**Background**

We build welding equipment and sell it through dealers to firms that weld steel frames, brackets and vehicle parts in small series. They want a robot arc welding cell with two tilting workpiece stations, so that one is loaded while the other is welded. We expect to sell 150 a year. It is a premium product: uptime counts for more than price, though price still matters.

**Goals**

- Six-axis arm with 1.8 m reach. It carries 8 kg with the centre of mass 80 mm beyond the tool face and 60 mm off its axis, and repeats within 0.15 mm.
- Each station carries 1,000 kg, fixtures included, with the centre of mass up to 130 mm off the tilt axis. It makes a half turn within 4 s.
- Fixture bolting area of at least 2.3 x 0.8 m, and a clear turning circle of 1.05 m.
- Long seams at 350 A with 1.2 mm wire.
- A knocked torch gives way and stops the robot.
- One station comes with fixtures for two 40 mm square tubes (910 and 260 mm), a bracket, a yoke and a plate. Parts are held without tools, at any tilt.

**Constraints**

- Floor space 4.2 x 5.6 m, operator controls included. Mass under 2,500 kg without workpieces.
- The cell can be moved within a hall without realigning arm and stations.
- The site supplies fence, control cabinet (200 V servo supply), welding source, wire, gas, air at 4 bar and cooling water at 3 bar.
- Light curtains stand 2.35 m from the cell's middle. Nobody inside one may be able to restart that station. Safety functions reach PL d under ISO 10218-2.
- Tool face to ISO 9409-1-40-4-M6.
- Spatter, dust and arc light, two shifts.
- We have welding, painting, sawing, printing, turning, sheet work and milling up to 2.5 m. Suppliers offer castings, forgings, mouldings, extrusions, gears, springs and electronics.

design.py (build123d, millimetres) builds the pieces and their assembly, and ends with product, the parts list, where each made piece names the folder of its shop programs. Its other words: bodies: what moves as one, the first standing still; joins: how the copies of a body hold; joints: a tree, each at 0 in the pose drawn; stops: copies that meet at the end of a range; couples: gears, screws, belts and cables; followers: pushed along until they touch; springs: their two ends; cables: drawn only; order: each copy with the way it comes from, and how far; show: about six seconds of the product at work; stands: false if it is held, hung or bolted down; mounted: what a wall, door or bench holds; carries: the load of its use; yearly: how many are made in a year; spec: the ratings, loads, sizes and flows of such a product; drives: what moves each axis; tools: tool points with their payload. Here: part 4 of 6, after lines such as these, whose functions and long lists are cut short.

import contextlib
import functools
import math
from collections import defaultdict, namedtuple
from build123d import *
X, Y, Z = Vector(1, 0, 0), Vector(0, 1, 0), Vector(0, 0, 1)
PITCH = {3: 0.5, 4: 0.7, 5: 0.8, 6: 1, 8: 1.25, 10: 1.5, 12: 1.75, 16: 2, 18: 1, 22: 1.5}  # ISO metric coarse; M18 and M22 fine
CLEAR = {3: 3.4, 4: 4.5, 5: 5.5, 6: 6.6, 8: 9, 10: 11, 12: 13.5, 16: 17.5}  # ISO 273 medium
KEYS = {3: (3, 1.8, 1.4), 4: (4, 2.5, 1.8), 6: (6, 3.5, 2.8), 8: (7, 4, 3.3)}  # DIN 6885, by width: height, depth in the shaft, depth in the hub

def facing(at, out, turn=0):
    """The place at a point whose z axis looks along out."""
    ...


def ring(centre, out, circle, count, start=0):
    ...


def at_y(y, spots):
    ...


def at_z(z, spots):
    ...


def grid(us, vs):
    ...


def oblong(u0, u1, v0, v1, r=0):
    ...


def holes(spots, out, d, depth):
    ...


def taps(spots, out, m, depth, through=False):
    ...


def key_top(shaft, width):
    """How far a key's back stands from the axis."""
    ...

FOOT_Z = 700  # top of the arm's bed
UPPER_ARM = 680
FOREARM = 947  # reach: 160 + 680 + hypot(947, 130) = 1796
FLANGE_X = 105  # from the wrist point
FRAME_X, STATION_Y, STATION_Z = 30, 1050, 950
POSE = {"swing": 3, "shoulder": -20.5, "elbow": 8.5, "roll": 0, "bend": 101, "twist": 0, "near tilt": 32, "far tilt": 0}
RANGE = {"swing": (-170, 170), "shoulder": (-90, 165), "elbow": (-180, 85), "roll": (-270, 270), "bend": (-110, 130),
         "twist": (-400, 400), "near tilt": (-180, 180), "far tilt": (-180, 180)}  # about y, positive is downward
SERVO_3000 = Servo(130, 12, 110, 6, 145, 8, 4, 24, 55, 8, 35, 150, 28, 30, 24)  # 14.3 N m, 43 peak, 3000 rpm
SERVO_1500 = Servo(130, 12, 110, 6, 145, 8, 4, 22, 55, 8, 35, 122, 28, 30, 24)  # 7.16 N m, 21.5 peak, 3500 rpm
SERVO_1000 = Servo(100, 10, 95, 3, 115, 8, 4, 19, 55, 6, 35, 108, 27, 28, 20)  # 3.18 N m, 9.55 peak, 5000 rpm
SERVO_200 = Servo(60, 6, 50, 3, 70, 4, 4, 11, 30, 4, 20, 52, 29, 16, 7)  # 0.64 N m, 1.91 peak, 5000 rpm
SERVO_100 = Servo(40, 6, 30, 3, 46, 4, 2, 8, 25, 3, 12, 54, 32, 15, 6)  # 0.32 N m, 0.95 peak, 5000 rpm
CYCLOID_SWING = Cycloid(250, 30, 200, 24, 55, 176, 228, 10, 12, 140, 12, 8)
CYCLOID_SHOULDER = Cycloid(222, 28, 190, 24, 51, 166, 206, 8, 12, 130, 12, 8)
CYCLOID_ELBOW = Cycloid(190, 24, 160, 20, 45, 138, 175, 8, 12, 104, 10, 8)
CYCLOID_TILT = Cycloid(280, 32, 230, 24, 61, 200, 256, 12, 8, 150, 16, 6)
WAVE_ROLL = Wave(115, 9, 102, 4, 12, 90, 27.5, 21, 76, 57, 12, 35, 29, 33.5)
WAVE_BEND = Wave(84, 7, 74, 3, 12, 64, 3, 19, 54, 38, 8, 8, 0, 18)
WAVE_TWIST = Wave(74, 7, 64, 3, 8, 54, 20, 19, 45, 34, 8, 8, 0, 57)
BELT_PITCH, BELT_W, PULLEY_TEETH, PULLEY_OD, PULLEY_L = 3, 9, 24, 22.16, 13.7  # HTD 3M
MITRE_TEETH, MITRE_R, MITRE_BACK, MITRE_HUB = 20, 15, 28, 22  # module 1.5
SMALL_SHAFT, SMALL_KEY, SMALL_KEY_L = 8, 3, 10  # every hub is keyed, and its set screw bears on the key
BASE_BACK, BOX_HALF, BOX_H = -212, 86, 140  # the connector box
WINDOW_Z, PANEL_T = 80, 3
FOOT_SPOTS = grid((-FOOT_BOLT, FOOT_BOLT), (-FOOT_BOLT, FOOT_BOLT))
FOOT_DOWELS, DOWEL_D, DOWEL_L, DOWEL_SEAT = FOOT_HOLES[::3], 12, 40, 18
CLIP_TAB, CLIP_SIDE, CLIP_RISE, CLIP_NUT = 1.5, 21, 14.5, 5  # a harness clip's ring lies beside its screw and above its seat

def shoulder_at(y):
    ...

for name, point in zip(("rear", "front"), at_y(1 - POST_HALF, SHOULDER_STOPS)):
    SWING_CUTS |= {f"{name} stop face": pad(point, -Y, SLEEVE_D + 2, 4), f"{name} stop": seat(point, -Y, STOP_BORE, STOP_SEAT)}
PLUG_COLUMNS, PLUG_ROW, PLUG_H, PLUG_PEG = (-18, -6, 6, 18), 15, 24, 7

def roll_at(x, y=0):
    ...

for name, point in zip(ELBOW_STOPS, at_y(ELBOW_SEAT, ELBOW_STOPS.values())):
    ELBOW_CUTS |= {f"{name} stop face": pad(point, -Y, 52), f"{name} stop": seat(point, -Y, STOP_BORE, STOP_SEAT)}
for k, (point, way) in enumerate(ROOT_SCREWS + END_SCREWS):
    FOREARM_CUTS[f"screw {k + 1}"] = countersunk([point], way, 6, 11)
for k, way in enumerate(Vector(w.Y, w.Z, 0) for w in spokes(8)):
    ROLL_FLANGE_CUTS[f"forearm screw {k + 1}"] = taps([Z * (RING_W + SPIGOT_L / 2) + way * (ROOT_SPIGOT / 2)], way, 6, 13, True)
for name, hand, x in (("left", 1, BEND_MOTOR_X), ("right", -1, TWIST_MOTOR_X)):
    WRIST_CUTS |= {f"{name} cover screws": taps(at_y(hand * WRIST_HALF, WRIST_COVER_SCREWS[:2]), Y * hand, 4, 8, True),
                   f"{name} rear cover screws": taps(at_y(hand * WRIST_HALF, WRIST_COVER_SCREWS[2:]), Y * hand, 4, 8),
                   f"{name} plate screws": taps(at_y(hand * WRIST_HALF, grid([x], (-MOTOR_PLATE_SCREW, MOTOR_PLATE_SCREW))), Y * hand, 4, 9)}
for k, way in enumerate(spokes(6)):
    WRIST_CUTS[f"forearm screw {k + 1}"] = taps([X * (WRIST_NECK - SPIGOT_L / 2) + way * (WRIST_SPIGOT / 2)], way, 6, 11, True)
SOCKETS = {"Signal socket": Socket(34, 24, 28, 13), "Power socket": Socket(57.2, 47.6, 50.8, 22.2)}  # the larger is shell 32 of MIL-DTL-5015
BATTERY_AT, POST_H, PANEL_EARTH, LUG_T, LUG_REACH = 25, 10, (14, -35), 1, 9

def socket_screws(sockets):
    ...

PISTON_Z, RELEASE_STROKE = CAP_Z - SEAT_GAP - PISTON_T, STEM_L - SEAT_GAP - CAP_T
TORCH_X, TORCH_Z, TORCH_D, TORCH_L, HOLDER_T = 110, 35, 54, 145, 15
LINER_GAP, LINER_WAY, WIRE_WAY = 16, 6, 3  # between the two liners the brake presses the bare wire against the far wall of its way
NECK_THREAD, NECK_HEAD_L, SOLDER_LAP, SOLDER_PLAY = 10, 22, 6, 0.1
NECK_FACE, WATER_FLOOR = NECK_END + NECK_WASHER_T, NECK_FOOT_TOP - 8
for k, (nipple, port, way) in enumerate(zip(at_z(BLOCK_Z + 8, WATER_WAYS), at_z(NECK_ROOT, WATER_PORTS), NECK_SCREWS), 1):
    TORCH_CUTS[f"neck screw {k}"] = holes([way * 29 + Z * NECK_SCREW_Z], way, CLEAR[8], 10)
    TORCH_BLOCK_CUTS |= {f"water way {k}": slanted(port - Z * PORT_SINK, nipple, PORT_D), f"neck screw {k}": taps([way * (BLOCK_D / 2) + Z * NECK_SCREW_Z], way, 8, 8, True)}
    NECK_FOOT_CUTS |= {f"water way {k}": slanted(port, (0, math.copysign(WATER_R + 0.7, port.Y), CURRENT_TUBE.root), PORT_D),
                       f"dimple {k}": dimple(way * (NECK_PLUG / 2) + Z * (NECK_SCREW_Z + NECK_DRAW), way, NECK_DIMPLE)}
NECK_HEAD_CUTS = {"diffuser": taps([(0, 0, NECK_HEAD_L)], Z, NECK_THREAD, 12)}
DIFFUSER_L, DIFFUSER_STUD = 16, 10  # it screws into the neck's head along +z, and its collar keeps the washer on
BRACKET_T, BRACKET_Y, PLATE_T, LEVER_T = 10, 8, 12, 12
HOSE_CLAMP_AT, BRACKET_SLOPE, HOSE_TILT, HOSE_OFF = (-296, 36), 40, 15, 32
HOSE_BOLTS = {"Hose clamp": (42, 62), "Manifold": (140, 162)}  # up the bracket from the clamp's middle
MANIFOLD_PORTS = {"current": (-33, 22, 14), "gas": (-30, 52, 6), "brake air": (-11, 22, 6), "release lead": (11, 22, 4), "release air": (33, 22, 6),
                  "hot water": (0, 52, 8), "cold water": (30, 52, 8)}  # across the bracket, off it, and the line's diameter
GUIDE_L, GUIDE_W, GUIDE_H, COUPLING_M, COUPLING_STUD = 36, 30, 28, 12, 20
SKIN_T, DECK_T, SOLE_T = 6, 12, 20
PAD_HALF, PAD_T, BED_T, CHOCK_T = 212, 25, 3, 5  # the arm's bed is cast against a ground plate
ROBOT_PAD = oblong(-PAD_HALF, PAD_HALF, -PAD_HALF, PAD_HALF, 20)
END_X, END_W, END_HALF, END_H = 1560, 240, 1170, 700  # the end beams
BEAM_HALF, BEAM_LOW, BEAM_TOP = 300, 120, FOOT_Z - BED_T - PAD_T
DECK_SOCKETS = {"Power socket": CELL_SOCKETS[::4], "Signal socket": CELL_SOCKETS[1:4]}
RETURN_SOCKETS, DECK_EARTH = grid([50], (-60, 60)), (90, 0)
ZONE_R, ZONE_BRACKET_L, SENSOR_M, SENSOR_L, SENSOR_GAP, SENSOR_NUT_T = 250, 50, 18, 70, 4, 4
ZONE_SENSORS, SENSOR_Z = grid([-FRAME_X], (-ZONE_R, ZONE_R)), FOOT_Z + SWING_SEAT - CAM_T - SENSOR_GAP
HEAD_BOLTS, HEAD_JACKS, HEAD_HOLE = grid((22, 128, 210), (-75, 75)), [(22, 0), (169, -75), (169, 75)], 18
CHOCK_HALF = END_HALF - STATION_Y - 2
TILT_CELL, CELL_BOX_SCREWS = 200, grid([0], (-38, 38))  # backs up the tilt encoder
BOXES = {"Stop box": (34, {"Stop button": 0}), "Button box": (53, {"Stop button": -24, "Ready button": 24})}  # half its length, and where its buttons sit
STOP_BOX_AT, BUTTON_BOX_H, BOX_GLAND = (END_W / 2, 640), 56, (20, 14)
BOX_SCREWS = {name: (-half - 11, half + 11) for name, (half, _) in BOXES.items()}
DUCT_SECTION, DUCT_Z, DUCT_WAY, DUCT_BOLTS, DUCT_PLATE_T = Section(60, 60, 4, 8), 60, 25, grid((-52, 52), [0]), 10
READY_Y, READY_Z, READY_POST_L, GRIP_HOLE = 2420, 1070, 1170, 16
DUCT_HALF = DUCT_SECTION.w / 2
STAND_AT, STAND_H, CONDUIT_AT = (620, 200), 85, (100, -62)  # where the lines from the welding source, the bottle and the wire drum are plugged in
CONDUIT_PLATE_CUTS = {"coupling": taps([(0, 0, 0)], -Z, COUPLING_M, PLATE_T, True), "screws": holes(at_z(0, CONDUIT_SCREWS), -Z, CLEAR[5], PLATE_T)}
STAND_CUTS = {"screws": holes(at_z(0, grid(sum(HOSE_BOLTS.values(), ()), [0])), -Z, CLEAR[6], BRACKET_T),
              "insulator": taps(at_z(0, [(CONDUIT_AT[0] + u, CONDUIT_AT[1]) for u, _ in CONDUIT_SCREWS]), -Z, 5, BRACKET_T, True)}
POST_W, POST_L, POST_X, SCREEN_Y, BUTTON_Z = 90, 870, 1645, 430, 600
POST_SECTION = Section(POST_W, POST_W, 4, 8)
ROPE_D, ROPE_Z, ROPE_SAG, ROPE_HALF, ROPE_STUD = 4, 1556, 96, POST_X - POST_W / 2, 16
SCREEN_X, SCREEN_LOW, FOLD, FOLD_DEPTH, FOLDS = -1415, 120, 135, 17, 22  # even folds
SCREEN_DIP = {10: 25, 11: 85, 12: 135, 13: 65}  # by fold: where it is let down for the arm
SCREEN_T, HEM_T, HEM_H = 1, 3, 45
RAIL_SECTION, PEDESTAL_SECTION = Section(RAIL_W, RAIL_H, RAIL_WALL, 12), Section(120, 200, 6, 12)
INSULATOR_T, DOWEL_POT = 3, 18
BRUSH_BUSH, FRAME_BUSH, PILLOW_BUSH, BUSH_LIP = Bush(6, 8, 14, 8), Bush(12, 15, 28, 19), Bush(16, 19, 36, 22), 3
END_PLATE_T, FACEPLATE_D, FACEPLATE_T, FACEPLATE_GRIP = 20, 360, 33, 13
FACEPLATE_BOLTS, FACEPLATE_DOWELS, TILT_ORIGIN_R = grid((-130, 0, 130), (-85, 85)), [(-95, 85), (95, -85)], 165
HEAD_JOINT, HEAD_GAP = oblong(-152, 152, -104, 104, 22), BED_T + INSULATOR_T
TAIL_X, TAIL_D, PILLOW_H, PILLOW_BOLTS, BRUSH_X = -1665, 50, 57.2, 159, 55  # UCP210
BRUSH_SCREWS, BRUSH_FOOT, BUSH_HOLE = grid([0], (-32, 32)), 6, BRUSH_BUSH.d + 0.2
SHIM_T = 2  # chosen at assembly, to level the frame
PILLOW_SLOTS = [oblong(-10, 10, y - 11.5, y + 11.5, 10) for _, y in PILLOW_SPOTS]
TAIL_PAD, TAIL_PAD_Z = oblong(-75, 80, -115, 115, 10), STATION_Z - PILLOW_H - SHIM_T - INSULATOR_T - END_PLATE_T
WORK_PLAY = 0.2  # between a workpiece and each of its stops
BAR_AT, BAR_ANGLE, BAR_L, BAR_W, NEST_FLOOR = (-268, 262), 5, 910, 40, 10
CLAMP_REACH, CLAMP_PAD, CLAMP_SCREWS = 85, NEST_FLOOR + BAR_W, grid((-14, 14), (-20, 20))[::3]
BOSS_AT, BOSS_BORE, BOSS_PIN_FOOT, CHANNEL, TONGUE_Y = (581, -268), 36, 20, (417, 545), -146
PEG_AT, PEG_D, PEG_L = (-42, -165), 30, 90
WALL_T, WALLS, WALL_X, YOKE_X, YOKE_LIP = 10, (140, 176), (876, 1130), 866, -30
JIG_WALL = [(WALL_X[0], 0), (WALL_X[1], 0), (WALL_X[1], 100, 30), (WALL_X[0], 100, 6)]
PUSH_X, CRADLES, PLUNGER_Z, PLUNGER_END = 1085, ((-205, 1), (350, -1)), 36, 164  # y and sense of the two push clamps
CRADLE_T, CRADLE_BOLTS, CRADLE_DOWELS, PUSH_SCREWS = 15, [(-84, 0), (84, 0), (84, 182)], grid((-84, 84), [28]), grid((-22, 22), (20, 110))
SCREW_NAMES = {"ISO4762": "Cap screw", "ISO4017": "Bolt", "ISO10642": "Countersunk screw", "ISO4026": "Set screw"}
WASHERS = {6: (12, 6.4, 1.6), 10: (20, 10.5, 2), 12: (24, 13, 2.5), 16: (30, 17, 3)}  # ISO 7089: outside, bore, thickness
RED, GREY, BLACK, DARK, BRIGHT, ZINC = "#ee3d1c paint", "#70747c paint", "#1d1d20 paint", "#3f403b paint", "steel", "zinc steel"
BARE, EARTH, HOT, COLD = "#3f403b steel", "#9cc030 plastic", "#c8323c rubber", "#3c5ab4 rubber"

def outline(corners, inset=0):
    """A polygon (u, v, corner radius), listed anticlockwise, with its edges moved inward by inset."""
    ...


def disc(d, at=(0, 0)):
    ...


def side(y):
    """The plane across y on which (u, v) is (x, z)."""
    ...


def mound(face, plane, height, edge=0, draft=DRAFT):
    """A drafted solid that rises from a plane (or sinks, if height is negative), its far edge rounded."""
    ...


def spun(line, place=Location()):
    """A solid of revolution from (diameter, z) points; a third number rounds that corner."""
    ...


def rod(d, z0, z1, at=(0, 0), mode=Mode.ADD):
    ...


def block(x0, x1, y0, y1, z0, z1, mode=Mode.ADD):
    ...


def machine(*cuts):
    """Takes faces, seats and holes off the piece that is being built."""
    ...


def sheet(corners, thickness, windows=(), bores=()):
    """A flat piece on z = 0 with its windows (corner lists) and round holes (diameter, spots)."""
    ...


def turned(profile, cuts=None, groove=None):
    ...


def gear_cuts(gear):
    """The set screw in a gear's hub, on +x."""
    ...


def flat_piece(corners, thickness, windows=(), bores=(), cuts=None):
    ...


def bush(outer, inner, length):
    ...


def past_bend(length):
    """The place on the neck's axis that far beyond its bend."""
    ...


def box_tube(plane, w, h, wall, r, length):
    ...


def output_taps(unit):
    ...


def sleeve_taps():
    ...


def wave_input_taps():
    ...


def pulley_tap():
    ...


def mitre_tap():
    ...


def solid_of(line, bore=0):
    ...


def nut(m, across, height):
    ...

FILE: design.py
def eye_bolt():
    with BuildPart() as bolt:  # DIN 580 M12
        add(spun([(12, -20.5), (12, 0), (30, 0), (28, 6), (16, 10)]))
        with Locations(facing((0, 0, 28), Y)):
            Torus(21, 6)
    return bolt.part


def panel_socket(name):
    flange, rear, front, screw_at = SOCKETS[name]
    with BuildPart() as socket:
        sheet(oblong(-flange / 2, flange / 2, -flange / 2, flange / 2, 4), 3, (), [(CLEAR[3], [(-screw_at, -screw_at), (screw_at, screw_at)])])
        rod(rear, -14, 0)
        rod(front, 3, 20)
        rod(front - 6, 8, 20, mode=Mode.SUBTRACT)
        block(front / 2 - 5, front / 2 - 2, -1.5, 1.5, 8, 20)  # key
    return socket.part


def welding_socket():
    return solid_of([(13, -38), (13, -22), (22, -22), (22, 0), (36, 0), (36, 14, 2), (13, 14), (13, -12)])


def earth_lug():
    """Its eye lies on z = 0; the barrel stands up at +x."""
    with BuildPart() as lug:
        sheet(oblong(-5, LUG_REACH + 4, -5, 5, 4), LUG_T, (), [(5.3, [(0, 0)])])
        rod(5, 0, 10, (LUG_REACH, 0))
    return lug.part


def power_plug():
    """One row takes the trunk's four small plugs, which pass the centre tube and both grommets one after the other; the other row takes the motors' leads."""
    with BuildPart() as plug:
        rod(20, 0, 4)
        rod(3, -4, 0, (PLUG_PEG, 0))
        block(-24, 24, -24, 24, 4, 16)
        rod(10, 16, PLUG_H)
        for x, y in grid(PLUG_COLUMNS, (-PLUG_ROW, PLUG_ROW)):
            block(x - 5, x + 5, y - 8, y + 8, 16, PLUG_H)
        Hole(CLEAR[4] / 2)
    return plug.part


def harness_clip(m=5):
    """Its tab lies on z = 0; the harness runs along x."""
    with BuildPart() as clip:
        block(-6, 6, -6, 20, 0, CLIP_TAB)
        with BuildSketch(Plane.YZ):
            with Locations((CLIP_SIDE, CLIP_RISE)):
                Circle(14)
                Circle(12.5, mode=Mode.SUBTRACT)
        extrude(amount=6, both=True)
        machine(holes([(0, 0, CLIP_TAB)], Z, CLEAR[m], CLIP_TAB))
    return clip.part


def post_clip():
    with BuildPart() as clip:
        add([harness_clip(6), Pos(0, 0, CLIP_TAB) * nut(6, 10, CLIP_NUT)])
    return clip.part

def wire_brake():
    with BuildPart() as brake:
        add(spun([(2.5, WIRE_WAY / 2 - 29), (2.5, -18), (8, -18), (8, 0), (14, 0), (14, 4)]))  # the plunger is drawn back
        extrude(Plane.XY.offset(4) * outline(oblong(-20, 20, -28, 28, 5)), 36)
    return brake.part


def feed_motor_taps():
    return taps(ring((0, 0, 0), Z, 58, 3, 90), Z, 5, 9, True)


def feed_motor():
    with BuildPart() as motor:
        add(spun([(44, -95), (44, -78), (64, -78), (64, -34), (74, -32), (74, 0), (23, 0), (23, 4)]))
        rod(10.1, -30, 4, mode=Mode.SUBTRACT)
        machine(feed_motor_taps())
    return motor.part


def hose_taps(name):
    """Clamp and manifold stand on y = 0, in a row along x."""
    return taps(at_y(0, grid(HOSE_BOLTS[name], [0])), -Y, 6, 12, True)


def manifold_place():
    """z runs along the lines, away from the clamp."""
    return Pos(sum(HOSE_BOLTS["Manifold"]) / 2, 0) * Rot(0, 90, 0)


def manifold():
    coupler = [(10, -52), (10, -44), (18, -44), (18, -26), (14, -26), (14, 26), (18, 26), (18, 44), (10, 44), (10, 52)]
    with BuildPart() as part:
        extrude(manifold_place() * outline(oblong(-46, 46, 0, 68, 5)), 19, both=True)
        add([spun(coupler, manifold_place() * Pos(x, y)) for x, y, _ in MANIFOLD_PORTS.values()])
        machine(hose_taps("Manifold"))
    return part.part


def hose_clamp():
    middle = Pos(0, HOSE_OFF) * Rot(0, 90 - HOSE_TILT, 0)
    with BuildPart() as clamp:
        extrude(side(0) * outline(oblong(-20, 72, -12, 12, 6)), -12)
        add(spun([(46, -42), (46, -24), (60, -20), (60, 20), (46, 24), (46, 32)], middle))
        extrude(side(HOSE_OFF + 6) * (Rot(0, 0, 60) * outline(oblong(-75, -20, -9, 9, 5))), 12)  # latch
        add(spun([(34.4, -43), (34.4, 33)], middle), mode=Mode.SUBTRACT)
        machine(hose_taps("Hose clamp"))
    return clamp.part


def pillow_housing():
    with BuildPart() as housing:  # UCP210; the shaft lies along x
        sheet(oblong(-30, 30, -103, 103, 12), 21, PILLOW_SLOTS)
        extrude(Plane.YZ * outline([(-60, 10), (60, 10), (56, 114, 54), (-56, 114, 54)]), 19, both=True)
        extrude(Plane.YZ * disc(62.6, (0, PILLOW_H)), 40, both=True, mode=Mode.SUBTRACT)
    return housing.part


def pillow_tap():
    return taps([(0, 31.25, 26)], Y, 8, 7, True)


def pillow_ring():
    return turned(([(62.5, -19), (62.5, 32.6)], [(TAIL_D, -19), (TAIL_D, 32.6)]), {"grub": pillow_tap()})


def return_brush():
    with BuildPart() as brush:
        sheet(oblong(-16, 16, -42, 42, 5), BRUSH_FOOT, (), [(BUSH_HOLE, BRUSH_SCREWS)])
        block(-16, 16, -22, 22, BRUSH_FOOT, 27)
        block(-12, 12, -16, 16, 27, 42)
        extrude(Plane.YZ * disc(TAIL_D + 0.04, (0, SHIM_T + PILLOW_H)), 20, both=True, mode=Mode.SUBTRACT)
    return brush.part


def rope_height(x):
    """It hangs in an arc between the posts."""
    r = (ROPE_HALF ** 2 + ROPE_SAG ** 2) / (2 * ROPE_SAG)
    return ROPE_Z - ROPE_SAG + r - math.sqrt(r ** 2 - x ** 2)


def screen_rope():
    with BuildPart() as rope:
        line = Edge.make_three_point_arc(*[(x, 0, rope_height(x)) for x in (5 - ROPE_HALF, 0, ROPE_HALF - 5)])
        sweep(Plane(line @ 0, z_dir=line % 0) * disc(ROPE_D), line)
        for hand in (-1, 1):
            add(spun([(12, -20), (12, 0), (6, 0), (6, ROPE_STUD)], facing((hand * ROPE_HALF, 0, ROPE_Z), X * hand)))  # swaged terminal
    return rope.part


def folded_cloth(thickness, corners):
    """What lies within these corners (x, z) of a hanging cloth."""
    wave = lambda k, y: [(SCREEN_X + (k + t) * FOLD, y + FOLD_DEPTH * (-1) ** k * (t == 0.5)) for t in (0, 0.5, 1)]
    with BuildPart() as cloth:
        with BuildSketch():
            with BuildLine():
                for k, y in grid(range(FOLDS), (-thickness / 2, thickness / 2)):
                    ThreePointArc(*wave(k, y))
                for x in (SCREEN_X, SCREEN_X + FOLDS * FOLD):
                    Line((x, -thickness / 2), (x, thickness / 2))
            make_face()
        extrude(amount=ROPE_Z, dir=Z)
        extrude(side(40) * outline(corners), 80, mode=Mode.INTERSECT)
    return cloth.part


def screen():
    edge = [(x, rope_height(x) - 10 - SCREEN_DIP.get(k, 0)) for k in range(-1, FOLDS + 2) for x in [SCREEN_X + k * FOLD]]
    cloth = folded_cloth(SCREEN_T, [(edge[0][0], SCREEN_LOW), (edge[-1][0], SCREEN_LOW), *((x, z - 5) for x, z in edge[::-1])])
    hem = folded_cloth(HEM_T, [(x, z - HEM_H) for x, z in edge] + edge[::-1])
    with BuildPart() as curtain:
        add([cloth, hem])
        for x in (SCREEN_X + k * FOLD for k in range(FOLDS) if k not in SCREEN_DIP and k % 2 == (k < 10)):  # loops
            loop = facing((x, 0, rope_height(x)), Vector(2, 0, rope_height(x + 1) - rope_height(x - 1)).normalized())
            extrude(loop * outline([(-1, -45), (1, -45), (1, -4), (3.3, -4, 1), (3.3, 3.3, 3), (-3.3, 3.3, 3), (-3.3, -4, 1), (-1, -4)]), 10, both=True)
            extrude(loop * disc(ROPE_D + 0.05), 11, both=True, mode=Mode.SUBTRACT)
    return curtain.part


def handle_place(kind):
    return Pos(-12, 0, 44) * Rot(0, -12 if kind == "upright" else -72, 0)


def toggle_clamp(kind):
    """Closed past dead centre; its arm points along +x."""
    with BuildPart() as clamp:
        sheet(oblong(-24, 24, -28, 28, 6), 3, (), [(CLEAR[6], CLAMP_SCREWS)])
        for y in (-4, 8):
            extrude(side(y) * outline([(-24, 3), (24, 3), (20, 76, 7), (2, 76, 7), (-22, 50, 8)]), 4)
        extrude(side(4) * outline([(-16, 36, 4), (14, 36, 4), (26, 64, 6), (CLAMP_REACH + 14, 64, 3), (CLAMP_REACH + 14, 78, 3), (6, 78, 6), (-16, 52, 4)]), 8)
        for x, z in ((11, 67), (-12, 44), (10, 42)):
            extrude(side(11) * disc(9, (x, z)), 22)  # rivets
        add(spun([(14, CLAMP_PAD), (16, 56), (8, 58), (8, 59), (15, 59), (15, 84), (8, 84), (8, 100)], Pos(CLAMP_REACH, 0)))
        add(handle_place(kind) * Solid.make_box(13, 6, 62, Plane((-6.5, -3, 0))))
    return clamp.part


def clamp_grip(length):
    return solid_of([(20, 0), (20, 4), (15, 8), (25, length - 22, 40), (22, length, 9)])


def ribbed_grip(ribs=5, pitch=18):
    return solid_of([step for k in range(ribs) for step in ((21, k * pitch), (28, (k + 0.5) * pitch, 12))] + [(18, ribs * pitch)])


def edge_bush(bore, outside, lip_bore, lip_outside, length):
    """Its lip lies on z = 0, its sleeve below."""
    with BuildPart() as part:
        add([Pos(0, 0, -length) * bush(outside, bore, length), bush(lip_outside, lip_bore, BUSH_LIP)])
    return part.part


def insulating_bush(size):
    return edge_bush(size.m + 0.2, size.d, size.m + 0.2, size.flange, size.length)


def robot_bed():
    return flat_piece(ROBOT_PAD, BED_T, (), [(CLEAR[16], FOOT_SPOTS), (DOWEL_D, FOOT_DOWELS)])


def headstock_chock():
    return flat_piece(oblong(2, END_W - 2, -CHOCK_HALF, CHOCK_HALF, 10), CHOCK_T, (), [(HEAD_HOLE, HEAD_BOLTS + HEAD_JACKS)])


def frame_chock():
    with BuildPart() as chock:
        sheet(HEAD_JOINT, BED_T, (), [(CLEAR[12], FACEPLATE_BOLTS)])
        for spot in FACEPLATE_DOWELS:
            rod(DOWEL_POT, BED_T, BED_T + END_PLATE_T, spot)
            rod(DOWEL_D, 0, BED_T + END_PLATE_T, spot, Mode.SUBTRACT)
    return chock.part


def post_cap():
    rim = oblong(-DUCT_HALF, DUCT_HALF, -DUCT_HALF, DUCT_HALF, DUCT_SECTION.r)
    with BuildPart() as cap:
        add(mound(outline(rim), Plane.XY, 5, 2))
        extrude(outline(rim, DUCT_SECTION.wall - 0.04), -14)
        extrude(outline(rim, DUCT_SECTION.wall + 2), -14, mode=Mode.SUBTRACT)
    return cap.part


def zone_sensor():
    """Its face lies on z = 0."""
    return solid_of([(12, -SENSOR_L - 16), (12, -SENSOR_L), (SENSOR_M, -SENSOR_L), (SENSOR_M, 0, 1)])


def push_clamp():
    """Its plunger points along +y."""
    with BuildPart() as clamp:
        sheet(oblong(-32, 32, 6, 124, 6), 6, (), [(CLEAR[6], PUSH_SCREWS)])
        extrude(Plane.YZ * outline([(8, 6), (124, 6), (124, 52, 6), (84, 52, 6), (70, 18, 8), (40, 18, 8), (34, 74, 6), (8, 74, 6)]), 11, both=True)
        add(spun([(14, 30), (14, 148), (26, 148), (26, PLUNGER_END)], facing((0, 0, PLUNGER_Z), Y)))
        extrude(Plane.YZ * disc(14, (21, 50)), 38, both=True)  # pivot pin
        block(-4, 4, 20, 48, 66, 80)
    return clamp.part


def stop_button():
    return solid_of([(22, -48), (22, 0), (29, 0), (29, 12), (24, 12), (24, 20), (40, 20), (40, 32, 7)])


def ready_button():
    return solid_of([(22, -48), (22, 0), (29, 0), (29, 12), (23, 12), (23, 14, 1)])


def button_taps(name):
    return taps([(x, 0, BUTTON_BOX_H) for x in BOXES[name][1].values()], Z, 22, BUTTON_BOX_H - 4, True)


def button_box(name):
    half = BOXES[name][0]
    with BuildPart() as box:
        sheet(oblong(-half - 19, half + 19, -14, 14, 6), 4, (), [(CLEAR[5], grid(BOX_SCREWS[name], [0]))])
        add(mound(outline(oblong(-half, half, -34, 34, 8)), Plane.XY, BUTTON_BOX_H, 3))
        rod(BOX_GLAND[0], -BOX_GLAND[1], 0)
        block(5 - half, half - 5, -29, 29, 4, BUTTON_BOX_H - 8, Mode.SUBTRACT)
        machine(button_taps(name), holes([(0, 0, 4)], Z, 6, 4 + BOX_GLAND[1]))
    return box.part


def cell_box():
    with BuildPart() as box:
        sheet(oblong(-8, 8, -44, 44, 4), 3, (), [(CLEAR[4], CELL_BOX_SCREWS)])
        add(mound(outline(oblong(-12, 12, -30, 30, 4)), Plane.XY, 22, 2))
    return box.part


def work_plate():
    with BuildPart() as plate:
        extrude(side(WALLS[1] + WALL_T) * outline(JIG_WALL), WALL_T)
        extrude(side(WALLS[1] + WALL_T) * outline([(1036, 90), (1047, 101), (1025, 101)]), WALL_T, mode=Mode.SUBTRACT)
        block(*WALL_X, WALLS[0] + WALL_T, WALLS[1], 0, 14)
        for x in (900, PUSH_X):
            block(x - 15, x + 15, WALLS[0] + WALL_T, WALLS[1], 0, 80)
    return plate.part


def work_bar(length):
    with BuildPart() as bar:
        box_tube(Plane.YZ.offset(-length / 2), BAR_W, BAR_W, 3, 5, length)
    return bar.part


def work_bracket():
    with BuildPart() as bracket:
        channel = [(412, 0), (CHANNEL[0], 0), (CHANNEL[0], 45, 4), (CHANNEL[1], 45, 4), (CHANNEL[1], 0), (550, 0), (550, CLAMP_PAD, 9), (412, CLAMP_PAD, 9)]
        extrude(side(-140) * outline(channel), 170)
        extrude(side(-310) * outline([(412, 0), (505, 0), (505, 60, 8), (480, 100, 20), (412, 100, 8)]), 5)
        extrude(Plane.YZ.offset(452) * outline([(-310, 48), (-150, 48), (-160, 92, 8), (-310, 92)]), 40)
        rod(62, 0, 56, (578, -268))
        rod(BOSS_BORE, 0, 56, BOSS_AT, Mode.SUBTRACT)
    return bracket.part


def work_yoke():
    with BuildPart() as yoke:
        block(YOKE_X, WALL_X[1], -35, WALLS[0], 0, 8)
        block(PUSH_X - PEG_D / 2 - WORK_PLAY, PUSH_X + PEG_D / 2 + WORK_PLAY, YOKE_LIP, YOKE_LIP + PEG_D + 2, 0, 8, Mode.SUBTRACT)
        block(1040, 1120, CRADLES[0][0] + PLUNGER_END, YOKE_LIP, 0, 72)
        for y in (22, 100):
            extrude(side(y) * outline([(YOKE_X, 8), (970, 8), (962, 76, 40), (874, 76, 40)]), 10)
        extrude(side(90) * disc(22, (942, 52)), 12)
        extrude(Plane.YZ.offset(975) * outline([(0, 8), (130, 8), (130, 50, 10), (0, 26, 10)]), 36)
    return yoke.part


# ==== Parts list
STEEL, ALLOY = "mild steel S235", "aluminium 6061-T6"
MADE = {
    ("cast iron", RED): ["Base", "Swing housing"],
    ("aluminium A356", RED): ["Upper arm", "Elbow housing", "Elbow cover", "Forearm", "Wrist housing", "Wrist cover"],
    ("ABS", RED): ["Roll hood", "Hood side"],
    ("ABS", "black plastic"): ["Feeder cover"],
    (ALLOY, RED): ["Wrist body", "Roll flange"],
    (ALLOY, "aluminium"): ["Release adapter", "Release cylinder", "Release floor", "Pressure lever", "Wire guide"],
    ("aluminium 7075-T6", "aluminium"): ["Release cap"],
    (ALLOY, BLACK): ["Torch holder"],
    ("aluminium 5052-H32", RED): ["Shoulder lid", "Elbow lid", "Motor collar"],
    ("steel C45", "blackened steel"): ["Centre tube", "Tool flange"],
    ("steel C45", BRIGHT): ["Roll shaft", "Trunnion", "Bearing cap", "Release piston", "Feed roll", "Boss pin"],
    ("alloy steel 42CrMo4", BRIGHT): ["Cross shaft", "Centre gear", "Swing pinion", "Roll gear", "Roll pinion"],
    ("stainless steel 304", "stainless steel"): ["Cable tube", "Tail shim"],
    ("spring steel", BRIGHT): ["Release spring", "Pressure spring"],
    ("phenolic laminate", "#8e2a1c plastic"): ["Torch body", "Neck sleeve", "Roll hub", "Conduit insulator"],
    ("phenolic laminate", "black plastic"): ["Feeder plate", "Brush insulator", "Head insulator"],
    ("PTFE", "white plastic"): ["Neck washer"],
    ("copper", "copper"): ["Gas tube", "Inner water rib", "Outer water rib", "Current tube", "Neck head", "Gas diffuser"],
    ("brass C260", "chrome"): ["Torch neck"],
    ("brass C360", "chrome"): ["Nozzle ring"],
    ("brass C360", "brass"): ["Torch block", "Neck foot", "Tube bush"],
    ("FR4", "green"): ["Battery board", "Junction board"],
    (STEEL, ZINC): ["Motor plate", "Connector panel", "Zone cam"],
    (STEEL, BLACK): ["Feeder bracket", "Bracket foot"],
    (STEEL, GREY): ["Sole plate", "End beam side", "End beam cap", "Head beam cap", "Tail deck", "Head deck", "Beam side", "Beam deck", "Bulkhead", "Robot pad",
                    "Screen post", "Headstock", "Headstock rib", "Headstock foot", "Tail pedestal", "Tail pad", "Hose stand", "Zone bracket",
                    "Duct flange", "Floor duct", "Button post", "Post foot"],
    (STEEL, RED): ["Frame rail", "Rail strip", "Frame end", "Frame lug", "Head plate", "Tail plate", "Tail doubler", "Tail shaft", "Faceplate"],
    (STEEL, DARK): ["Under plate", "Under subplate", "Window plate"],
    (STEEL, BARE): ["Left fixture plate", "Bar subplate", "Post subplate", "Bracket subplate", "Nest", "End stop", "Bar lug", "Channel tongue", "Locating peg",
                    "Jig foot", "Jig base", "Jig wall", "Clamp cradle", "Cradle cheek", "Cheek tie", "Side stop", "Stop gusset"],
    (STEEL, BRIGHT): ["Right fixture plate", "Stop block"],
}
PIECES = {name: {"folder": name.lower().replace(" ", "_"), "material": material, "finish": finish} for (material, finish), names in MADE.items() for name in names}


def listed(vector):
    return [round(v, 4) + 0 for v in Vector(vector)]


def female(cut):
    return [{"male": False, "d": cut.d, "pitch": PITCH[cut.d], "from": listed(p), "to": listed(Vector(p) - cut.out * cut.depth)} for p in cut.spots]


def male(m, length):
    return [{"male": True, "d": m, "pitch": PITCH[m], "from": [0, 0, 0], "to": [0, 0, -length]}]


def buy(name, sold_as, grams, finish=BRIGHT, material="steel", **words):
    PIECES[name] = {"bought": sold_as, "material": material, "finish": finish, "grams": grams, **words}


PIECES["Gas diffuser"]["threads"] = male(NECK_THREAD, -DIFFUSER_STUD)
PIECES["Neck head"]["threads"] = female(NECK_HEAD_CUTS["diffuser"])
SERVOS = {"3 kW": (SERVO_3000, 12000), "1.5 kW": (SERVO_1500, 8200), "1 kW": (SERVO_1000, 4500), "200 W": (SERVO_200, 1200), "100 W": (SERVO_100, 600)}
for power, (_, grams) in SERVOS.items():
    for part, share, finish in (("stator", 0.6, BLACK), ("rotor", 0.2, BRIGHT), ("brake", 0.15, BLACK), ("encoder", 0.05, "black plastic")):
        buy(f"Servo {power} {part}", f"AC servo motor {power} 200 V with shaft seal, 24 V brake and absolute encoder", round(share * grams), finish)
for axis, unit, ratio, grams in (("Swing", CYCLOID_SWING, 36.75, 19500), ("Shoulder", CYCLOID_SHOULDER, 121, 13000), ("Elbow", CYCLOID_ELBOW, 121, 9300), ("Tilt", CYCLOID_TILT, 171, 26000)):
    sold_as = f"cycloidal reducer {unit.od} mm {ratio}:1 with main bearings"
    buy(f"{axis} reducer case", sold_as, round(0.4 * grams), "blackened steel")
    buy(f"{axis} reducer carrier", sold_as, round(0.56 * grams), threads=female(output_taps(unit)))
    buy(f"{axis} reducer input", sold_as, 1000 if unit is CYCLOID_SWING else 430, threads=female(sleeve_taps()) * (unit is CYCLOID_SWING))
for axis, unit, ratio, grams in (("Roll", WAVE_ROLL, 50, 2100), ("Bend", WAVE_BEND, 80, 550), ("Twist", WAVE_TWIST, 50, 600)):
    sold_as = f"strain wave reducer {unit.od} mm {ratio}:1 with crossed roller bearing and shaft seals"
    buy(f"{axis} circular spline", sold_as, round(0.6 * grams))
    buy(f"{axis} flexspline", sold_as, round(0.28 * grams), threads=female(output_taps(unit)))
    buy(f"{axis} wave generator", sold_as, round(0.12 * grams), threads=female(wave_input_taps()) * (unit is WAVE_ROLL))
for size in ("608", "6805"):
    PIECES |= {f"Bearing {size} {part}": {"bought": f"BEARING {size}"} for part in ("inner", "outer")}
for name, sold_as in (("Swing O-ring", "ORING 195x3"), ("Shoulder O-ring", "ORING 185x3"), ("Elbow O-ring", "ORING 155x3"), ("Tilt O-ring", "ORING 225x3"),
                      ("Tube O-ring", "ORING 73x2"), ("Release O-ring", "ORING 47x3"), ("Tool dowel", "ISO2338 6x12"), ("Seating ball", "BALL 6"),
                      ("Neck O-ring", "ORING 6x1.5"), ("Water O-ring", "ORING 3x1.5"), ("Neck dowel", "ISO2338 3x10"), ("Forearm dowel", "ISO2338 4x12"),
                      ("Holder dowel", "ISO2338 5x20"), ("Jig dowel", "ISO2338 8x30"), ("Feeder nut", "ISO4032 M6"),
                      ("Dowel", f"ISO2338 {DOWEL_D}x{DOWEL_L}"), ("Rope nut", "ISO4032 M6"), ("Earth nut", "ISO4032 M5")):
    PIECES[name] = {"bought": sold_as}
PIECES |= {f"Motor O-ring {motor.pilot}": {"bought": f"ORING {motor.pilot}x2"} for motor in (SERVO_1500, SERVO_1000, SERVO_200)}
PIECES |= {f"Washer M{m}": {"bought": f"ISO7089 M{m}"} for m in WASHERS}
buy("Bearing 6810 inner", "ball bearing 6810-2RS 50 x 65 x 7", 20)
buy("Bearing 6810 outer", "ball bearing 6810-2RS 50 x 65 x 7", 32)
buy("Bearing 688 inner", "ball bearing 688-2RS 8 x 16 x 5", 1.4)
buy("Bearing 688 outer", "ball bearing 688-2RS 8 x 16 x 5", 2.4)
buy("Shaft seal", "shaft seal DIN 3760 A 50 x 72 x 8", 25, "black rubber", "rubber NBR")
buy("Roll seal", "radial shaft seal 25 x 32 x 4, 10 m/s", 2, "black rubber", "rubber NBR")
buy("Cross shaft seal", "radial shaft seal 8 x 14 x 4, 10 m/s", 1, "black rubber", "rubber NBR")
buy("Stop pin", "unhardened parallel pin ISO 2338 20 m6 x 80", 196, material="steel C45")
buy("Stop sleeve", "polyurethane buffer sleeve 36 x 20 x 44, 90 Shore A", 37, "black plastic", "polyurethane")
buy("Grommet", "push-in rubber grommet for a 40 mm hole", 8, "black rubber", "rubber NBR")
buy("Elbow grommet", "push-in rubber grommet for a 26 mm hole", 4, "black rubber", "rubber NBR")
buy("Edge grommet", "thin-walled rubber grommet for a 26 mm hole", 1.2, "black rubber", "rubber NBR")
buy("Hood grommet", "push-in rubber cable grip for a 16 mm hole", 1.5, "black rubber", "rubber NBR")
buy("Tube sleeve", "rubber cable sleeve for 16 mm tube", 1, "black rubber", "rubber NBR")
buy("Eye bolt", "eye bolt DIN 580 M12", 180, ZINC, threads=male(12, 20.5))
buy("Grease nipple", "grease nipple DIN 71412 A M6", 3, ZINC, threads=male(6, 5.5))
buy("Grease plug", "hexagon socket plug M8 x 7, coated with sealant", 2, ZINC, threads=male(8, 7))
buy("Drain plug", "hexagon socket plug M12 x 12, coated with sealant", 7, ZINC, threads=male(12, 12))
buy("Drain screw", "hexagon head drain screw M8 x 7, coated with sealant", 8, ZINC, threads=male(8, 7))
buy("Grease vent", "grease relief valve M6, opens at 0.2 bar", 6, ZINC, threads=male(6, 5.5))
buy("Pulley", "timing pulley HTD 3M, 24 teeth, for 9 mm, bore 8 with keyway", 12, "aluminium", "aluminium", threads=female(pulley_tap()))
buy("Bend belt", "timing belt HTD 300-3M-9", 7, "black rubber", "rubber CR")
buy("Twist belt", "timing belt HTD 396-3M-9", 9, "black rubber", "rubber CR")
buy("Mitre gear", "mitre gear module 1.5, 20 teeth, hardened, bore 8 with keyway", 55, threads=female(mitre_tap()))
buy("Key 3x10", "parallel key DIN 6885 A 3 x 3 x 10", 0.7, material="steel C45")
buy("Key 4x16", "parallel key DIN 6885 A 4 x 4 x 16", 1.9, material="steel C45")
buy("Board post", "hexagon spacer M3 x 10, male and female", 2, "brass", "brass", threads=male(3, 3) + female(taps([(0, 0, POST_H)], Z, 3, 6)))
buy("Signal socket", "keyed circular signal socket with square flange, 50 V 5 A", 45, ZINC, "zinc")
buy("Power socket", "keyed circular power socket, insert 32-7, 250 V, 7 ways of 23 A (46 A peak) and 28 of 13 A, with earth pin", 140, ZINC, "aluminium")
buy("Welding socket", "insulated welding panel socket EN 60974-12, 400 A", 110, "black plastic", "brass", threads=male(22, 22))
buy("Earth lug", "serrated crimp ring terminal M5, 6 mm2, angled", 3, "tin", "copper")
buy("Power plug", "keyed motor connector block with four pairs of 10-pole plugs, 250 V 13 A", 50, "white plastic", "PA6")
buy("Harness clip", "cushioned P-clip 25 mm", 14, BLACK)
buy("Post clip", "cushioned P-clip 25 mm with captive nut M6", 16, BLACK, threads=female(taps([(0, 0, CLIP_TAB + CLIP_NUT)], Z, 6, CLIP_NUT)))
buy("Air fitting", "push-in fitting M5 for 4 mm tube", 4, "nickel", "brass", threads=male(5, 5))
buy("Release switch", "pressure-tight plunger switch M8, 24 V, NC, opens after 0.3 mm of its 6 mm travel", 14, threads=male(8, 27))
buy("Release switch plunger", PIECES["Release switch"]["bought"], 1.4)
buy("Wire brake", "pneumatic wire brake, 3 mm stroke, spring return, with insulating gas-tight nose", 180, BLACK, "aluminium", threads=male(8, 18))
buy("Brake valve", "3/2 solenoid air valve 24 V 2 W", 60, BLACK, "aluminium", threads=male(8, 9))
buy("Cable end", "crimped end M10 of a water-cooled coaxial welding cable, 400 A", 40, "brass", "brass", threads=male(10, 12))
buy("Water nipple", "hose nipple M5 for 5 mm hose", 3, "brass", "brass", threads=male(5, 5))
buy("Hose boot", "rubber strain relief sleeve for 32 mm hose", 9, "#7a2c1e rubber", "rubber EPDM")
buy("Cone screw", "set screw ISO 4027 M8 x 10, cone point", 2.4, "blackened steel", threads=male(8, 7))
buy("Insulating cone screw", "set screw M8 x 10, cone point, glass-filled polyamide", 0.5, "black plastic", "PA6-GF30", threads=male(8, 7))
buy("Insulating set screw", "set screw M6 x 5, flat point, glass-filled polyamide", 0.2, "black plastic", "PA6-GF30", threads=male(6, 5))
buy("Neck insulation", "heavy-wall PTFE shrink sleeve for 14 mm tube, 260 C", 20, "white plastic", "PTFE")
buy("Contact tip", "contact tip M6 x 28 for 1.2 mm wire", 9, "copper", "copper", threads=male(6, 8))
buy("Gas nozzle", "push-on gas nozzle with insulating spring insert", 55, "#8d8468 paint", "copper")
buy("Feed motor", "wire feed gear motor 24 V 80 W with encoder", 1300, BLACK, threads=female(feed_motor_taps()))
buy("Feed motor shaft", "wire feed gear motor 24 V 80 W with encoder", 40)
buy("Lever screw", "shoulder screw ISO 7379 8 x 12, M6", 12, "blackened steel", threads=male(6, 9))
buy("Swing bolt screw", "shoulder screw ISO 7379 6 x 10, M5", 6, "blackened steel", threads=male(5, 9))
buy("Swing bolt", "eye bolt DIN 444 B M6 x 70", 20, ZINC, threads=[male(6, 0)[0] | {"from": [0, 0, 40], "to": [0, 0, 70]}])
buy("Pressure knob", "knurled thumb nut M6, thermoplastic with brass insert", 7, "black plastic", "PA6", threads=female(taps([(0, 0, 14)], Z, 6, 14)))
buy("Guide tube", "pointed capillary tube 5 x 2 for wire feeders", 10, "brass", "brass")
for name, size, grams in (("Insulating bush", BRUSH_BUSH, 1), ("Frame bush", FRAME_BUSH, 5), ("Pillow bush", PILLOW_BUSH, 8)):
    buy(name, f"flanged insulating bush for M{size.m}, glass-epoxy", grams, "white plastic", "FR4")
for name, grams in (("Robot bed", 850), ("Headstock chock", 420), ("Frame chock", 300)):
    buy(name, "pourable epoxy chocking resin, 130 MPa", grams, "#b8541e plastic", "epoxy resin")
buy("Wide washer", "hardened clamping washer DIN 6340 M12", 32, "blackened steel")
buy("Roll spacer", "spacer ring 8.1 x 12 x 2.5", 1)
buy("Inlet coupling", "wire conduit quick coupling M12", 120, "brass", "brass", threads=male(COUPLING_M, COUPLING_STUD))
buy("Torch coupling", "torch power coupling M12", 280, "#2a2a2c paint", "brass", threads=male(COUPLING_M, COUPLING_STUD))
buy("Gas valve", "shielding gas solenoid valve 24 V 5 W", 130, BLACK, threads=male(8, 9))
buy("Hose clamp", "hinged clamp for a 34 mm hose pack, with threaded inserts", 210, "#d8c832 plastic", "PA6", threads=female(hose_taps("Hose clamp")))
buy("Manifold", "insulated quick coupling block for 400 A, gas, air, water and signals", 620, "aluminium", "aluminium", threads=female(hose_taps("Manifold")))
buy("Pillow block", "pillow block bearing UCP210", 2100, DARK, "cast iron")
buy("Pillow block ring", "pillow block bearing UCP210", 450, threads=female(pillow_tap()))
buy("Return brush", "sprung welding return brush 400 A", 380, "copper", "copper")
buy("Stop button", "emergency stop button, 40 mm head, 2 NC", 50, "red plastic", "PA6", threads=male(22, 48))
buy("Ready button", "push button, 22 mm, 24 V, 1 NO", 30, "green plastic", "PA6", threads=male(22, 48))
for name, size, grams in (("Stop box", "one 22 mm button", 110), ("Button box", "two 22 mm buttons", 160)):
    buy(name, f"enclosure for {size}, with rear cable gland", grams, "#d8c832 plastic", "PC", threads=female(button_taps(name)._replace(depth=8)))
buy("Post cap", "push-in end plug for 60 x 60 x 4 tube", 22, "black plastic", "LDPE")
buy("Zone sensor", "fail-safe inductive sensor M18, 24 V 1 W, two OSSD outputs, PL d, enable zone 1 to 8 mm", 110, "nickel", "brass", threads=male(SENSOR_M, SENSOR_L))
buy("Sensor nut", "lock nut M18 x 1", 7, "nickel", "brass", threads=female(taps([(0, 0, SENSOR_NUT_T)], Z, SENSOR_M, SENSOR_NUT_T)))
buy("Sensor grommet", "push-in rubber cable grip for a 16 mm hole and 5 mm cable", 2, "black rubber", "rubber NBR")
buy("Duct grommet", "push-in rubber cable grip for a 16 mm hole and 6 mm cable", 2, "black rubber", "rubber NBR")
buy("Cell box", "encoder backup case with 3.6 V primary cell, diode and lead", 40, "black plastic", "ABS")
buy("Ring nut", "ring nut M22 x 1.5", 3, "black plastic", "PA6", threads=female(taps([(0, 0, 6)], Z, 22, 6)))
buy("Screen rope", "wire rope 4 mm with swaged M6 terminals", 240, ZINC, "steel wire rope",
    threads=[male(6, ROPE_STUD)[0] | {"from": [hand * ROPE_HALF, 0, ROPE_Z], "to": [hand * (ROPE_HALF + ROPE_STUD), 0, ROPE_Z]} for hand in (-1, 1)])
buy("Screen", "welding curtain ISO 25980 with press-stud loops", 3200, "#24252e cloth", "cloth")
GRIPS = {"Red": (25, "#d2202a plastic"), "Orange": (25, "#ff8a14 plastic"), "Grey": (15, "#55555a plastic")}
for kind, sold_as, grams, finish, grips in (("upright", "vertical toggle clamp 2.5 kN", 330, "#8c8a80 paint", GRIPS),
                                            ("lying", "horizontal toggle clamp 2.5 kN", 330, "#8c8a80 paint", ("Red", "Grey")),
                                            ("push", "push-pull toggle clamp 6 kN", 900, "#55544e paint", ("Red",))):
    buy(f"{kind.title()} clamp", sold_as, grams, finish)
    for colour in grips:
        buy(f"{colour} {kind} grip", sold_as, *GRIPS[colour], "PVC")
for name, grams, finish in (("Long work bar", 3000, DARK), ("Short work bar", 860, DARK), ("Work bracket", 4300, BRIGHT), ("Work yoke", 5300, "#4d4226 paint"), ("Work plate", 3600, BRIGHT)):
    buy(name, "customer's workpiece: " + name.lower(), grams, finish, prop=True)

# ==== Where each copy sits, on which body, and the order of assembly
# Reducer screws are of class 12.9, the others 8.8. Threads in metal get medium threadlocker, which also seals those that open into grease, air or gas;
# the carriers' faces and the strain wave units' flanges get flange sealant.
PLACES, BODIES, JOINS, STEPS = defaultdict(list), defaultdict(list), [], [[]]
JOINTS, COUPLES, DRIVES = [], [], []
HERE = Location()


class Link(namedtuple("Link", "body frame")):
    """A body, and a frame on it in which places and ways are given."""

    def at(self, place):
        return Link(self.body, self.frame * place)

    def point(self, *spot):
        return listed((self.frame * Pos(Vector(*spot))).position)

    def way(self, way):
        return listed((self.frame * Pos(Vector(way).normalized())).position - self.frame.position)

    def hinge(self, name, body, at, axis):
        """The next body, turned as posed; its frame starts on the axis."""
        limits = {"range": [end - POSE[name] for end in RANGE[name]]} if name in RANGE else {}
        JOINTS.append({"name": name, "type": "hinge", "on": self.body, "moves": body, "at": self.point(at), "axis": self.way(axis), **limits})
        return Link(body, self.frame * Pos(Vector(at)) * Rot(*(axis * POSE.get(name, 0))))

    def slide(self, name, body, at, ends):
        """The next body, sliding along z."""
        JOINTS.append({"name": name, "type": "slide", "on": self.body, "moves": body, "at": self.point(at), "axis": self.way(Z), "range": ends})
        return Link(body, self.frame)

    def spindle(self, name):
        return self.hinge(name, name, (0, 0, 0), Z)

    def copy(self, name, place=HERE):
        PLACES[name].append(self.frame * place)
        BODIES[self.body].append(f"{name}-{len(PLACES[name])}")
        return BODIES[self.body][-1]

    def step(self, copies, way=Z, travel=250):
        how = {"in_place": way} if isinstance(way, str) else {"from": self.way(way), "travel": travel} if STEPS[-1] else {}
        STEPS[-1].append({"put": copies, **how})
        return copies

    def put(self, name, place=HERE, way=Z, travel=250, **joins):
        copy, = self.step([self.copy(name, place)], way, travel)
        JOINS.extend([copy, other, kind] for kind, others in joins.items() for other in ([others] if isinstance(others, str) else others))
        return copy

    def put_all(self, name, cut, lift=0, travel=80):
        """One copy on each of a cut's holes."""
        return self.step([self.copy(name, facing(Vector(p) + cut.out * lift, cut.out)) for p in cut.spots], cut.out, travel)

    def screws(self, cut, grip, length, standard="ISO4762", room=3):
        name = f"{SCREW_NAMES[standard]} M{cut.d}x{length}"
        PIECES[name] = {"bought": f"{standard} M{cut.d}x{length}"}
        return self.put_all(name, cut, grip, length + room + max(-grip, 0))

    def screws_on_washers(self, cut, grip, length, **words):
        self.put_all(f"Washer M{cut.d}", cut, grip)
        return self.screws(cut, grip + WASHERS[cut.d][2], length, **words)

    def set_screw(self, cut, reach, length):
        """Its tip bears that far below the hole's mouth."""
        return self.screws(cut, length - reach, length, "ISO4026")

    @contextlib.contextmanager
    def aside(self, name, way=Z, travel=250):
        """What is put inside is built on the bench, and then fitted as one."""
        STEPS.append([])
        yield
        steps = STEPS.pop()
        STEPS[-1].append({"group": name, "steps": steps})
        self.step(["@" + name], way, travel)


def upright(y, z=0):
    """The place of a flat piece drawn in (x, z), its back at y."""
    return Pos(0, 0, z) * side(y).location


def fit_servo(flange, joint, power, sockets, rated, peak, speed, key=0, **words):
    """A motor whose shaft points along the flange's z. Gives the rotor's body."""
    motor, rotor = SERVOS[power][0], flange.spindle(f"{joint} rotor").at(Rot(0, 0, key))
    parts = [flange.copy(f"Servo {power} {part}", Rot(0, 0, sockets)) for part in ("stator", "brake", "encoder")] + [rotor.copy(f"Servo {power} rotor")]
    with flange.aside(f"{joint} servo", -Z, 70):
        flange.step(parts)
        if motor is not SERVO_100:  # the belt drives run dry
            flange.put(f"Motor O-ring {motor.pilot}", Pos(0, 0, 0.8))
    DRIVES.append({"joint": joint, "by": [parts[0], parts[3]], "rated": rated, "peak": peak, "speed": speed, "brake": True, **words})
    return rotor


def fit_cycloid(case, carrier, spindle, joint, size, ratio):
    parts = [case.copy(f"{size} reducer case"), carrier.copy(f"{size} reducer carrier"), Link(spindle, case.frame).copy(f"{size} reducer input")]
    case.step(parts)
    case.put(f"{size} O-ring", Pos(0, 0, -10), "opened")  # an endless ring, stretched over into its groove
    COUPLES.append({"follows": spindle, "drive": joint, "ratio": ratio, "between": [parts[2], parts[1]], "unit": True})


def fit_wave(case, output, joint, ratio, way=Z, key=0):
    spindle, size = case.spindle(f"{joint} input").at(Rot(0, 0, key)), joint.title()
    parts = case.step([case.copy(f"{size} circular spline"), output.copy(f"{size} flexspline"), spindle.copy(f"{size} wave generator")], way, 60)
    COUPLES.append({"follows": spindle.body, "drive": joint, "ratio": ratio, "between": [parts[2], parts[1]], "unit": True})
    return spindle


def fit_bearing(size, outer, inner, way, housing, shaft):
    rings = outer.step([outer.copy(f"Bearing {size} outer"), Link(inner.body, outer.frame).copy(f"Bearing {size} inner")], way, 70)
    JOINS.extend([ring, seat_of, "press"] for ring, seat_of in zip(rings, (housing, shaft)) if seat_of)

def fit_sealed(link, name, seal, groove):
    copy = link.put(name)
    link.put(seal, Pos(0, 0, sum(groove[1:]) / 2), "opened")  # an endless ring, stretched over into its groove
    return copy


def fit_dowels(link, name, cut, depth, holder, travel=60):
    """m6 in H7, driven in that deep."""
    JOINS.extend([pin, holder, "press"] for pin in link.put_all(name, cut, -depth, travel))


def fit_key(link, cut):
    """It lies in its pocket, and the hub shuts it in."""
    proud = KEYS[cut.d][0] - cut.depth
    link.put(f"Key {cut.d}x{cut.more}", facing(Vector(cut.spots[0]) + cut.out * proud, cut.out), cut.out, 12)


def fit_gear(hub, name, gear):
    copy = hub.put(name, way=-Z, travel=60)
    hub.set_screw(gear_cuts(gear)["set screw"], gear.hub / 2 - key_top(gear.bore, gear.key), 6)
    return copy


def fit_mitre_gear(hub):
    copy = hub.put("Mitre gear", way=-Z)
    hub.set_screw(mitre_tap(), MITRE_HUB / 2 - key_top(SMALL_SHAFT, SMALL_KEY), 6)
    return copy


def fit_pulley(hub):
    copy = hub.put("Pulley", travel=30)
    hub.set_screw(pulley_tap(), PULLEY_OD / 2 - key_top(SMALL_SHAFT, SMALL_KEY), 4)
    return copy


floor = Link("chassis", HERE)
cell, base = floor.at(Pos(FRAME_X, 0, 0)), floor.at(Pos(0, 0, FOOT_Z) * Rot(0, 0, 180))
swing = base.hinge("swing", "swing housing", (0, 0, 0), Z)
upper = swing.hinge("shoulder", "upper arm", shoulder_at(0), Y)
elbow = upper.hinge("elbow", "elbow housing", (0, 0, UPPER_ARM), Y)
forearm = elbow.hinge("roll", "forearm", roll_at(0), X)
wrist = forearm.at(Pos(FOREARM, 0, 0))
knuckle = wrist.hinge("bend", "wrist body", (0, 0, 0), Y)
tool = knuckle.hinge("twist", "tool flange", (0, 0, 0), X).at(facing((FLANGE_X, 0, 0), X, 90))
stations = {name: cell.at(Pos(0, hand * STATION_Y, STATION_Z)) for name, hand in (("near", -1), ("far", 1))}
frames = {name: station.hinge(f"{name} tilt", f"{name} frame", (0, 0, 0), X) for name, station in stations.items()}
head_beam, tail_beam = cell.at(Pos(END_X, 0, 0)), cell.at(Rot(0, 0, 180) * Pos(END_X, 0, 0))
yielding = tool.slide("release", "torch", (0, 0, PISTON_Z), [-RELEASE_STROKE, 0])  # it also tips 4 degrees to any side
torch = yielding.at(Pos(TORCH_X, 0, TORCH_Z))
torch_end = torch.at(past_bend(NECK_FACE))
panel, head_deck = base.at(facing((BASE_BACK, 0, WINDOW_Z), -X, 180)), head_beam.at(Pos(0, 0, END_H - DECK_T))
panel_earth, deck_earth = (link.at(facing((*spot, 0), -Z, 180)) for link, spot in ((panel, PANEL_EARTH), (head_deck, DECK_EARTH)))
hose_arm = elbow.at(Pos(at_y(BRACKET_Y, [HOSE_CLAMP_AT])[0]) * Rot(0, -BRACKET_SLOPE, 0))
zone_brackets = [cell.at(Pos(*spot, BEAM_TOP + PEDESTAL_SECTION.h / 2) * Rot(0, 0, math.copysign(90, spot[1]))) for spot in ZONE_SENSORS]
ducts = [head_beam.at(Pos(END_W / 2, hand * END_HALF, 0) * Rot(0, 0, 90 * hand)) for hand in (-1, 1)]
ready_posts = [duct.at(Pos(READY_Y - END_HALF, 0, DUCT_PLATE_T)) for duct in ducts]
boxes = {"Stop box": [beam.at(facing(at_y(hand * END_HALF, [STOP_BOX_AT])[0], Y * hand)) for beam in (head_beam, tail_beam) for hand in (-1, 1)],
         "Button box": [post.at(facing((DUCT_HALF, 0, READY_Z), X, -90)) for post in ready_posts]}
hose_stand = floor.at(Pos(*STAND_AT, BEAM_TOP + STAND_H) * Rot(0, 0, 180))


def weld_chassis():
    bulkheads = [cell.put("Bulkhead", facing((-FRAME_X - 206, 0, 0), X))]
    webs = [cell.put("Beam side", upright(y), Y * y, weld=bulkheads) for y in (BEAM_HALF, SKIN_T - BEAM_HALF)]
    bulkheads.append(cell.put("Bulkhead", facing((194 - FRAME_X, 0, 0), X), Z, 600, weld=webs))
    deck = cell.put("Beam deck", Pos(0, 0, BEAM_TOP - DECK_T), weld=webs + bulkheads)
    floor.put("Robot pad", Pos(0, 0, BEAM_TOP), weld=deck)
    hose_stand.put("Hose stand", upright(0), weld=deck)
    for bracket in zone_brackets:
        bracket.put("Zone bracket", weld=deck)
    for beam, name, cap in ((head_beam, "Head deck", "Head beam cap"), (tail_beam, "Tail deck", "End beam cap")):
        sides = [beam.put("End beam side", facing((0, 0, 0), X), X, weld=webs + [deck])]
        caps = [beam.put(cap, upright(y), X, weld=sides) for y in (END_HALF, SKIN_T - END_HALF)]
        sides.append(beam.put("End beam side", facing((END_W - SKIN_T, 0, 0), X), X, weld=caps))
        for y in (80 - END_HALF, 0, END_HALF - 80):
            beam.put("Sole plate", Pos(0, y, 0), X, 400, weld=sides)
        top = beam.put(name, Pos(0, 0, END_H - DECK_T), weld=sides + caps)
        for y in (-SCREEN_Y, SCREEN_Y):
            beam.put("Screen post", Pos(POST_X - END_X, y, END_H), weld=top)
    for station in stations.values():
        pedestal = station.put("Tail pedestal", Pos(TAIL_X, 0, END_H - STATION_Z), weld="Tail deck-1")
        station.put("Tail pad", Pos(TAIL_X, 0, TAIL_PAD_Z - STATION_Z), weld=pedestal)
    floor.put("Robot bed", Pos(0, 0, FOOT_Z - BED_T), "poured", glue="Robot pad-1")


def fit_zone_sensors():
    top = PEDESTAL_SECTION.h / 2
    for k, bracket in enumerate(zone_brackets, 1):
        grommet = bracket.copy("Sensor grommet", Pos(0, 0, PEDESTAL_SECTION.wall - top))
        JOINS.append([grommet, f"Zone bracket-{k}", "press"])
        with bracket.aside(f"zone sensor {k}"):
            bracket.put("Zone sensor", Pos(0, 0, SENSOR_Z - BEAM_TOP - top))
            bracket.put("Sensor nut", Pos(0, 0, top))
        for copy, rise in ((grommet, 20), (bracket.copy("Sensor nut", facing((0, 0, top - PEDESTAL_SECTION.wall), -Z)), -SENSOR_L)):
            STEPS[-1].append({"put": [copy], "path": [[0, 0, rise], listed(Vector(bracket.way(X)) * 100)]})


def fit_in_post(wall, nut):
    """A nut that is let down through the post's open top."""
    STEPS[-1].append({"put": [wall.copy(nut, facing((0, 0, -POST_SECTION.wall), -Z))], "path": [listed(Vector(wall.way(-Z)) * 50), [0, 0, 400]]})


def fit_sockets(face, sockets, length):
    for name, spots in sockets.items():
        face.put_all(name, holes(at_z(0, spots), Z, SOCKETS[name].rear, 0))
    face.screws(taps(at_z(0, socket_screws(sockets)), Z, 3, 0), 3, length)


def fit_under_deck(copy):
    """It is passed in through the end beam's middle window."""
    STEPS[-1].append({"put": [copy], "path": [[0, 0, -220], [400, 0, 0]]})


def fit_connections():
    fit_sockets(head_deck.at(Pos(0, 0, DECK_T)), DECK_SOCKETS, 10)
    for spot in RETURN_SOCKETS:
        head_deck.put("Welding socket", Pos(*spot, DECK_T))
        fit_under_deck(head_deck.copy("Ring nut", facing((*spot, 0), -Z)))
    fit_under_deck(deck_earth.copy("Earth lug"))
    fit_under_deck(deck_earth.copy("Cap screw M5x10", Pos(0, 0, LUG_T)))
    insulator = hose_stand.at(upright(PLATE_T) * Pos(*CONDUIT_AT))
    insulator.put("Conduit insulator", way=-Z)
    hose_stand.at(upright(0)).screws(STAND_CUTS["insulator"], PLATE_T, 20)
    insulator.put_all("Inlet coupling", CONDUIT_PLATE_CUTS["coupling"])
    fit_hose_end(hose_stand)
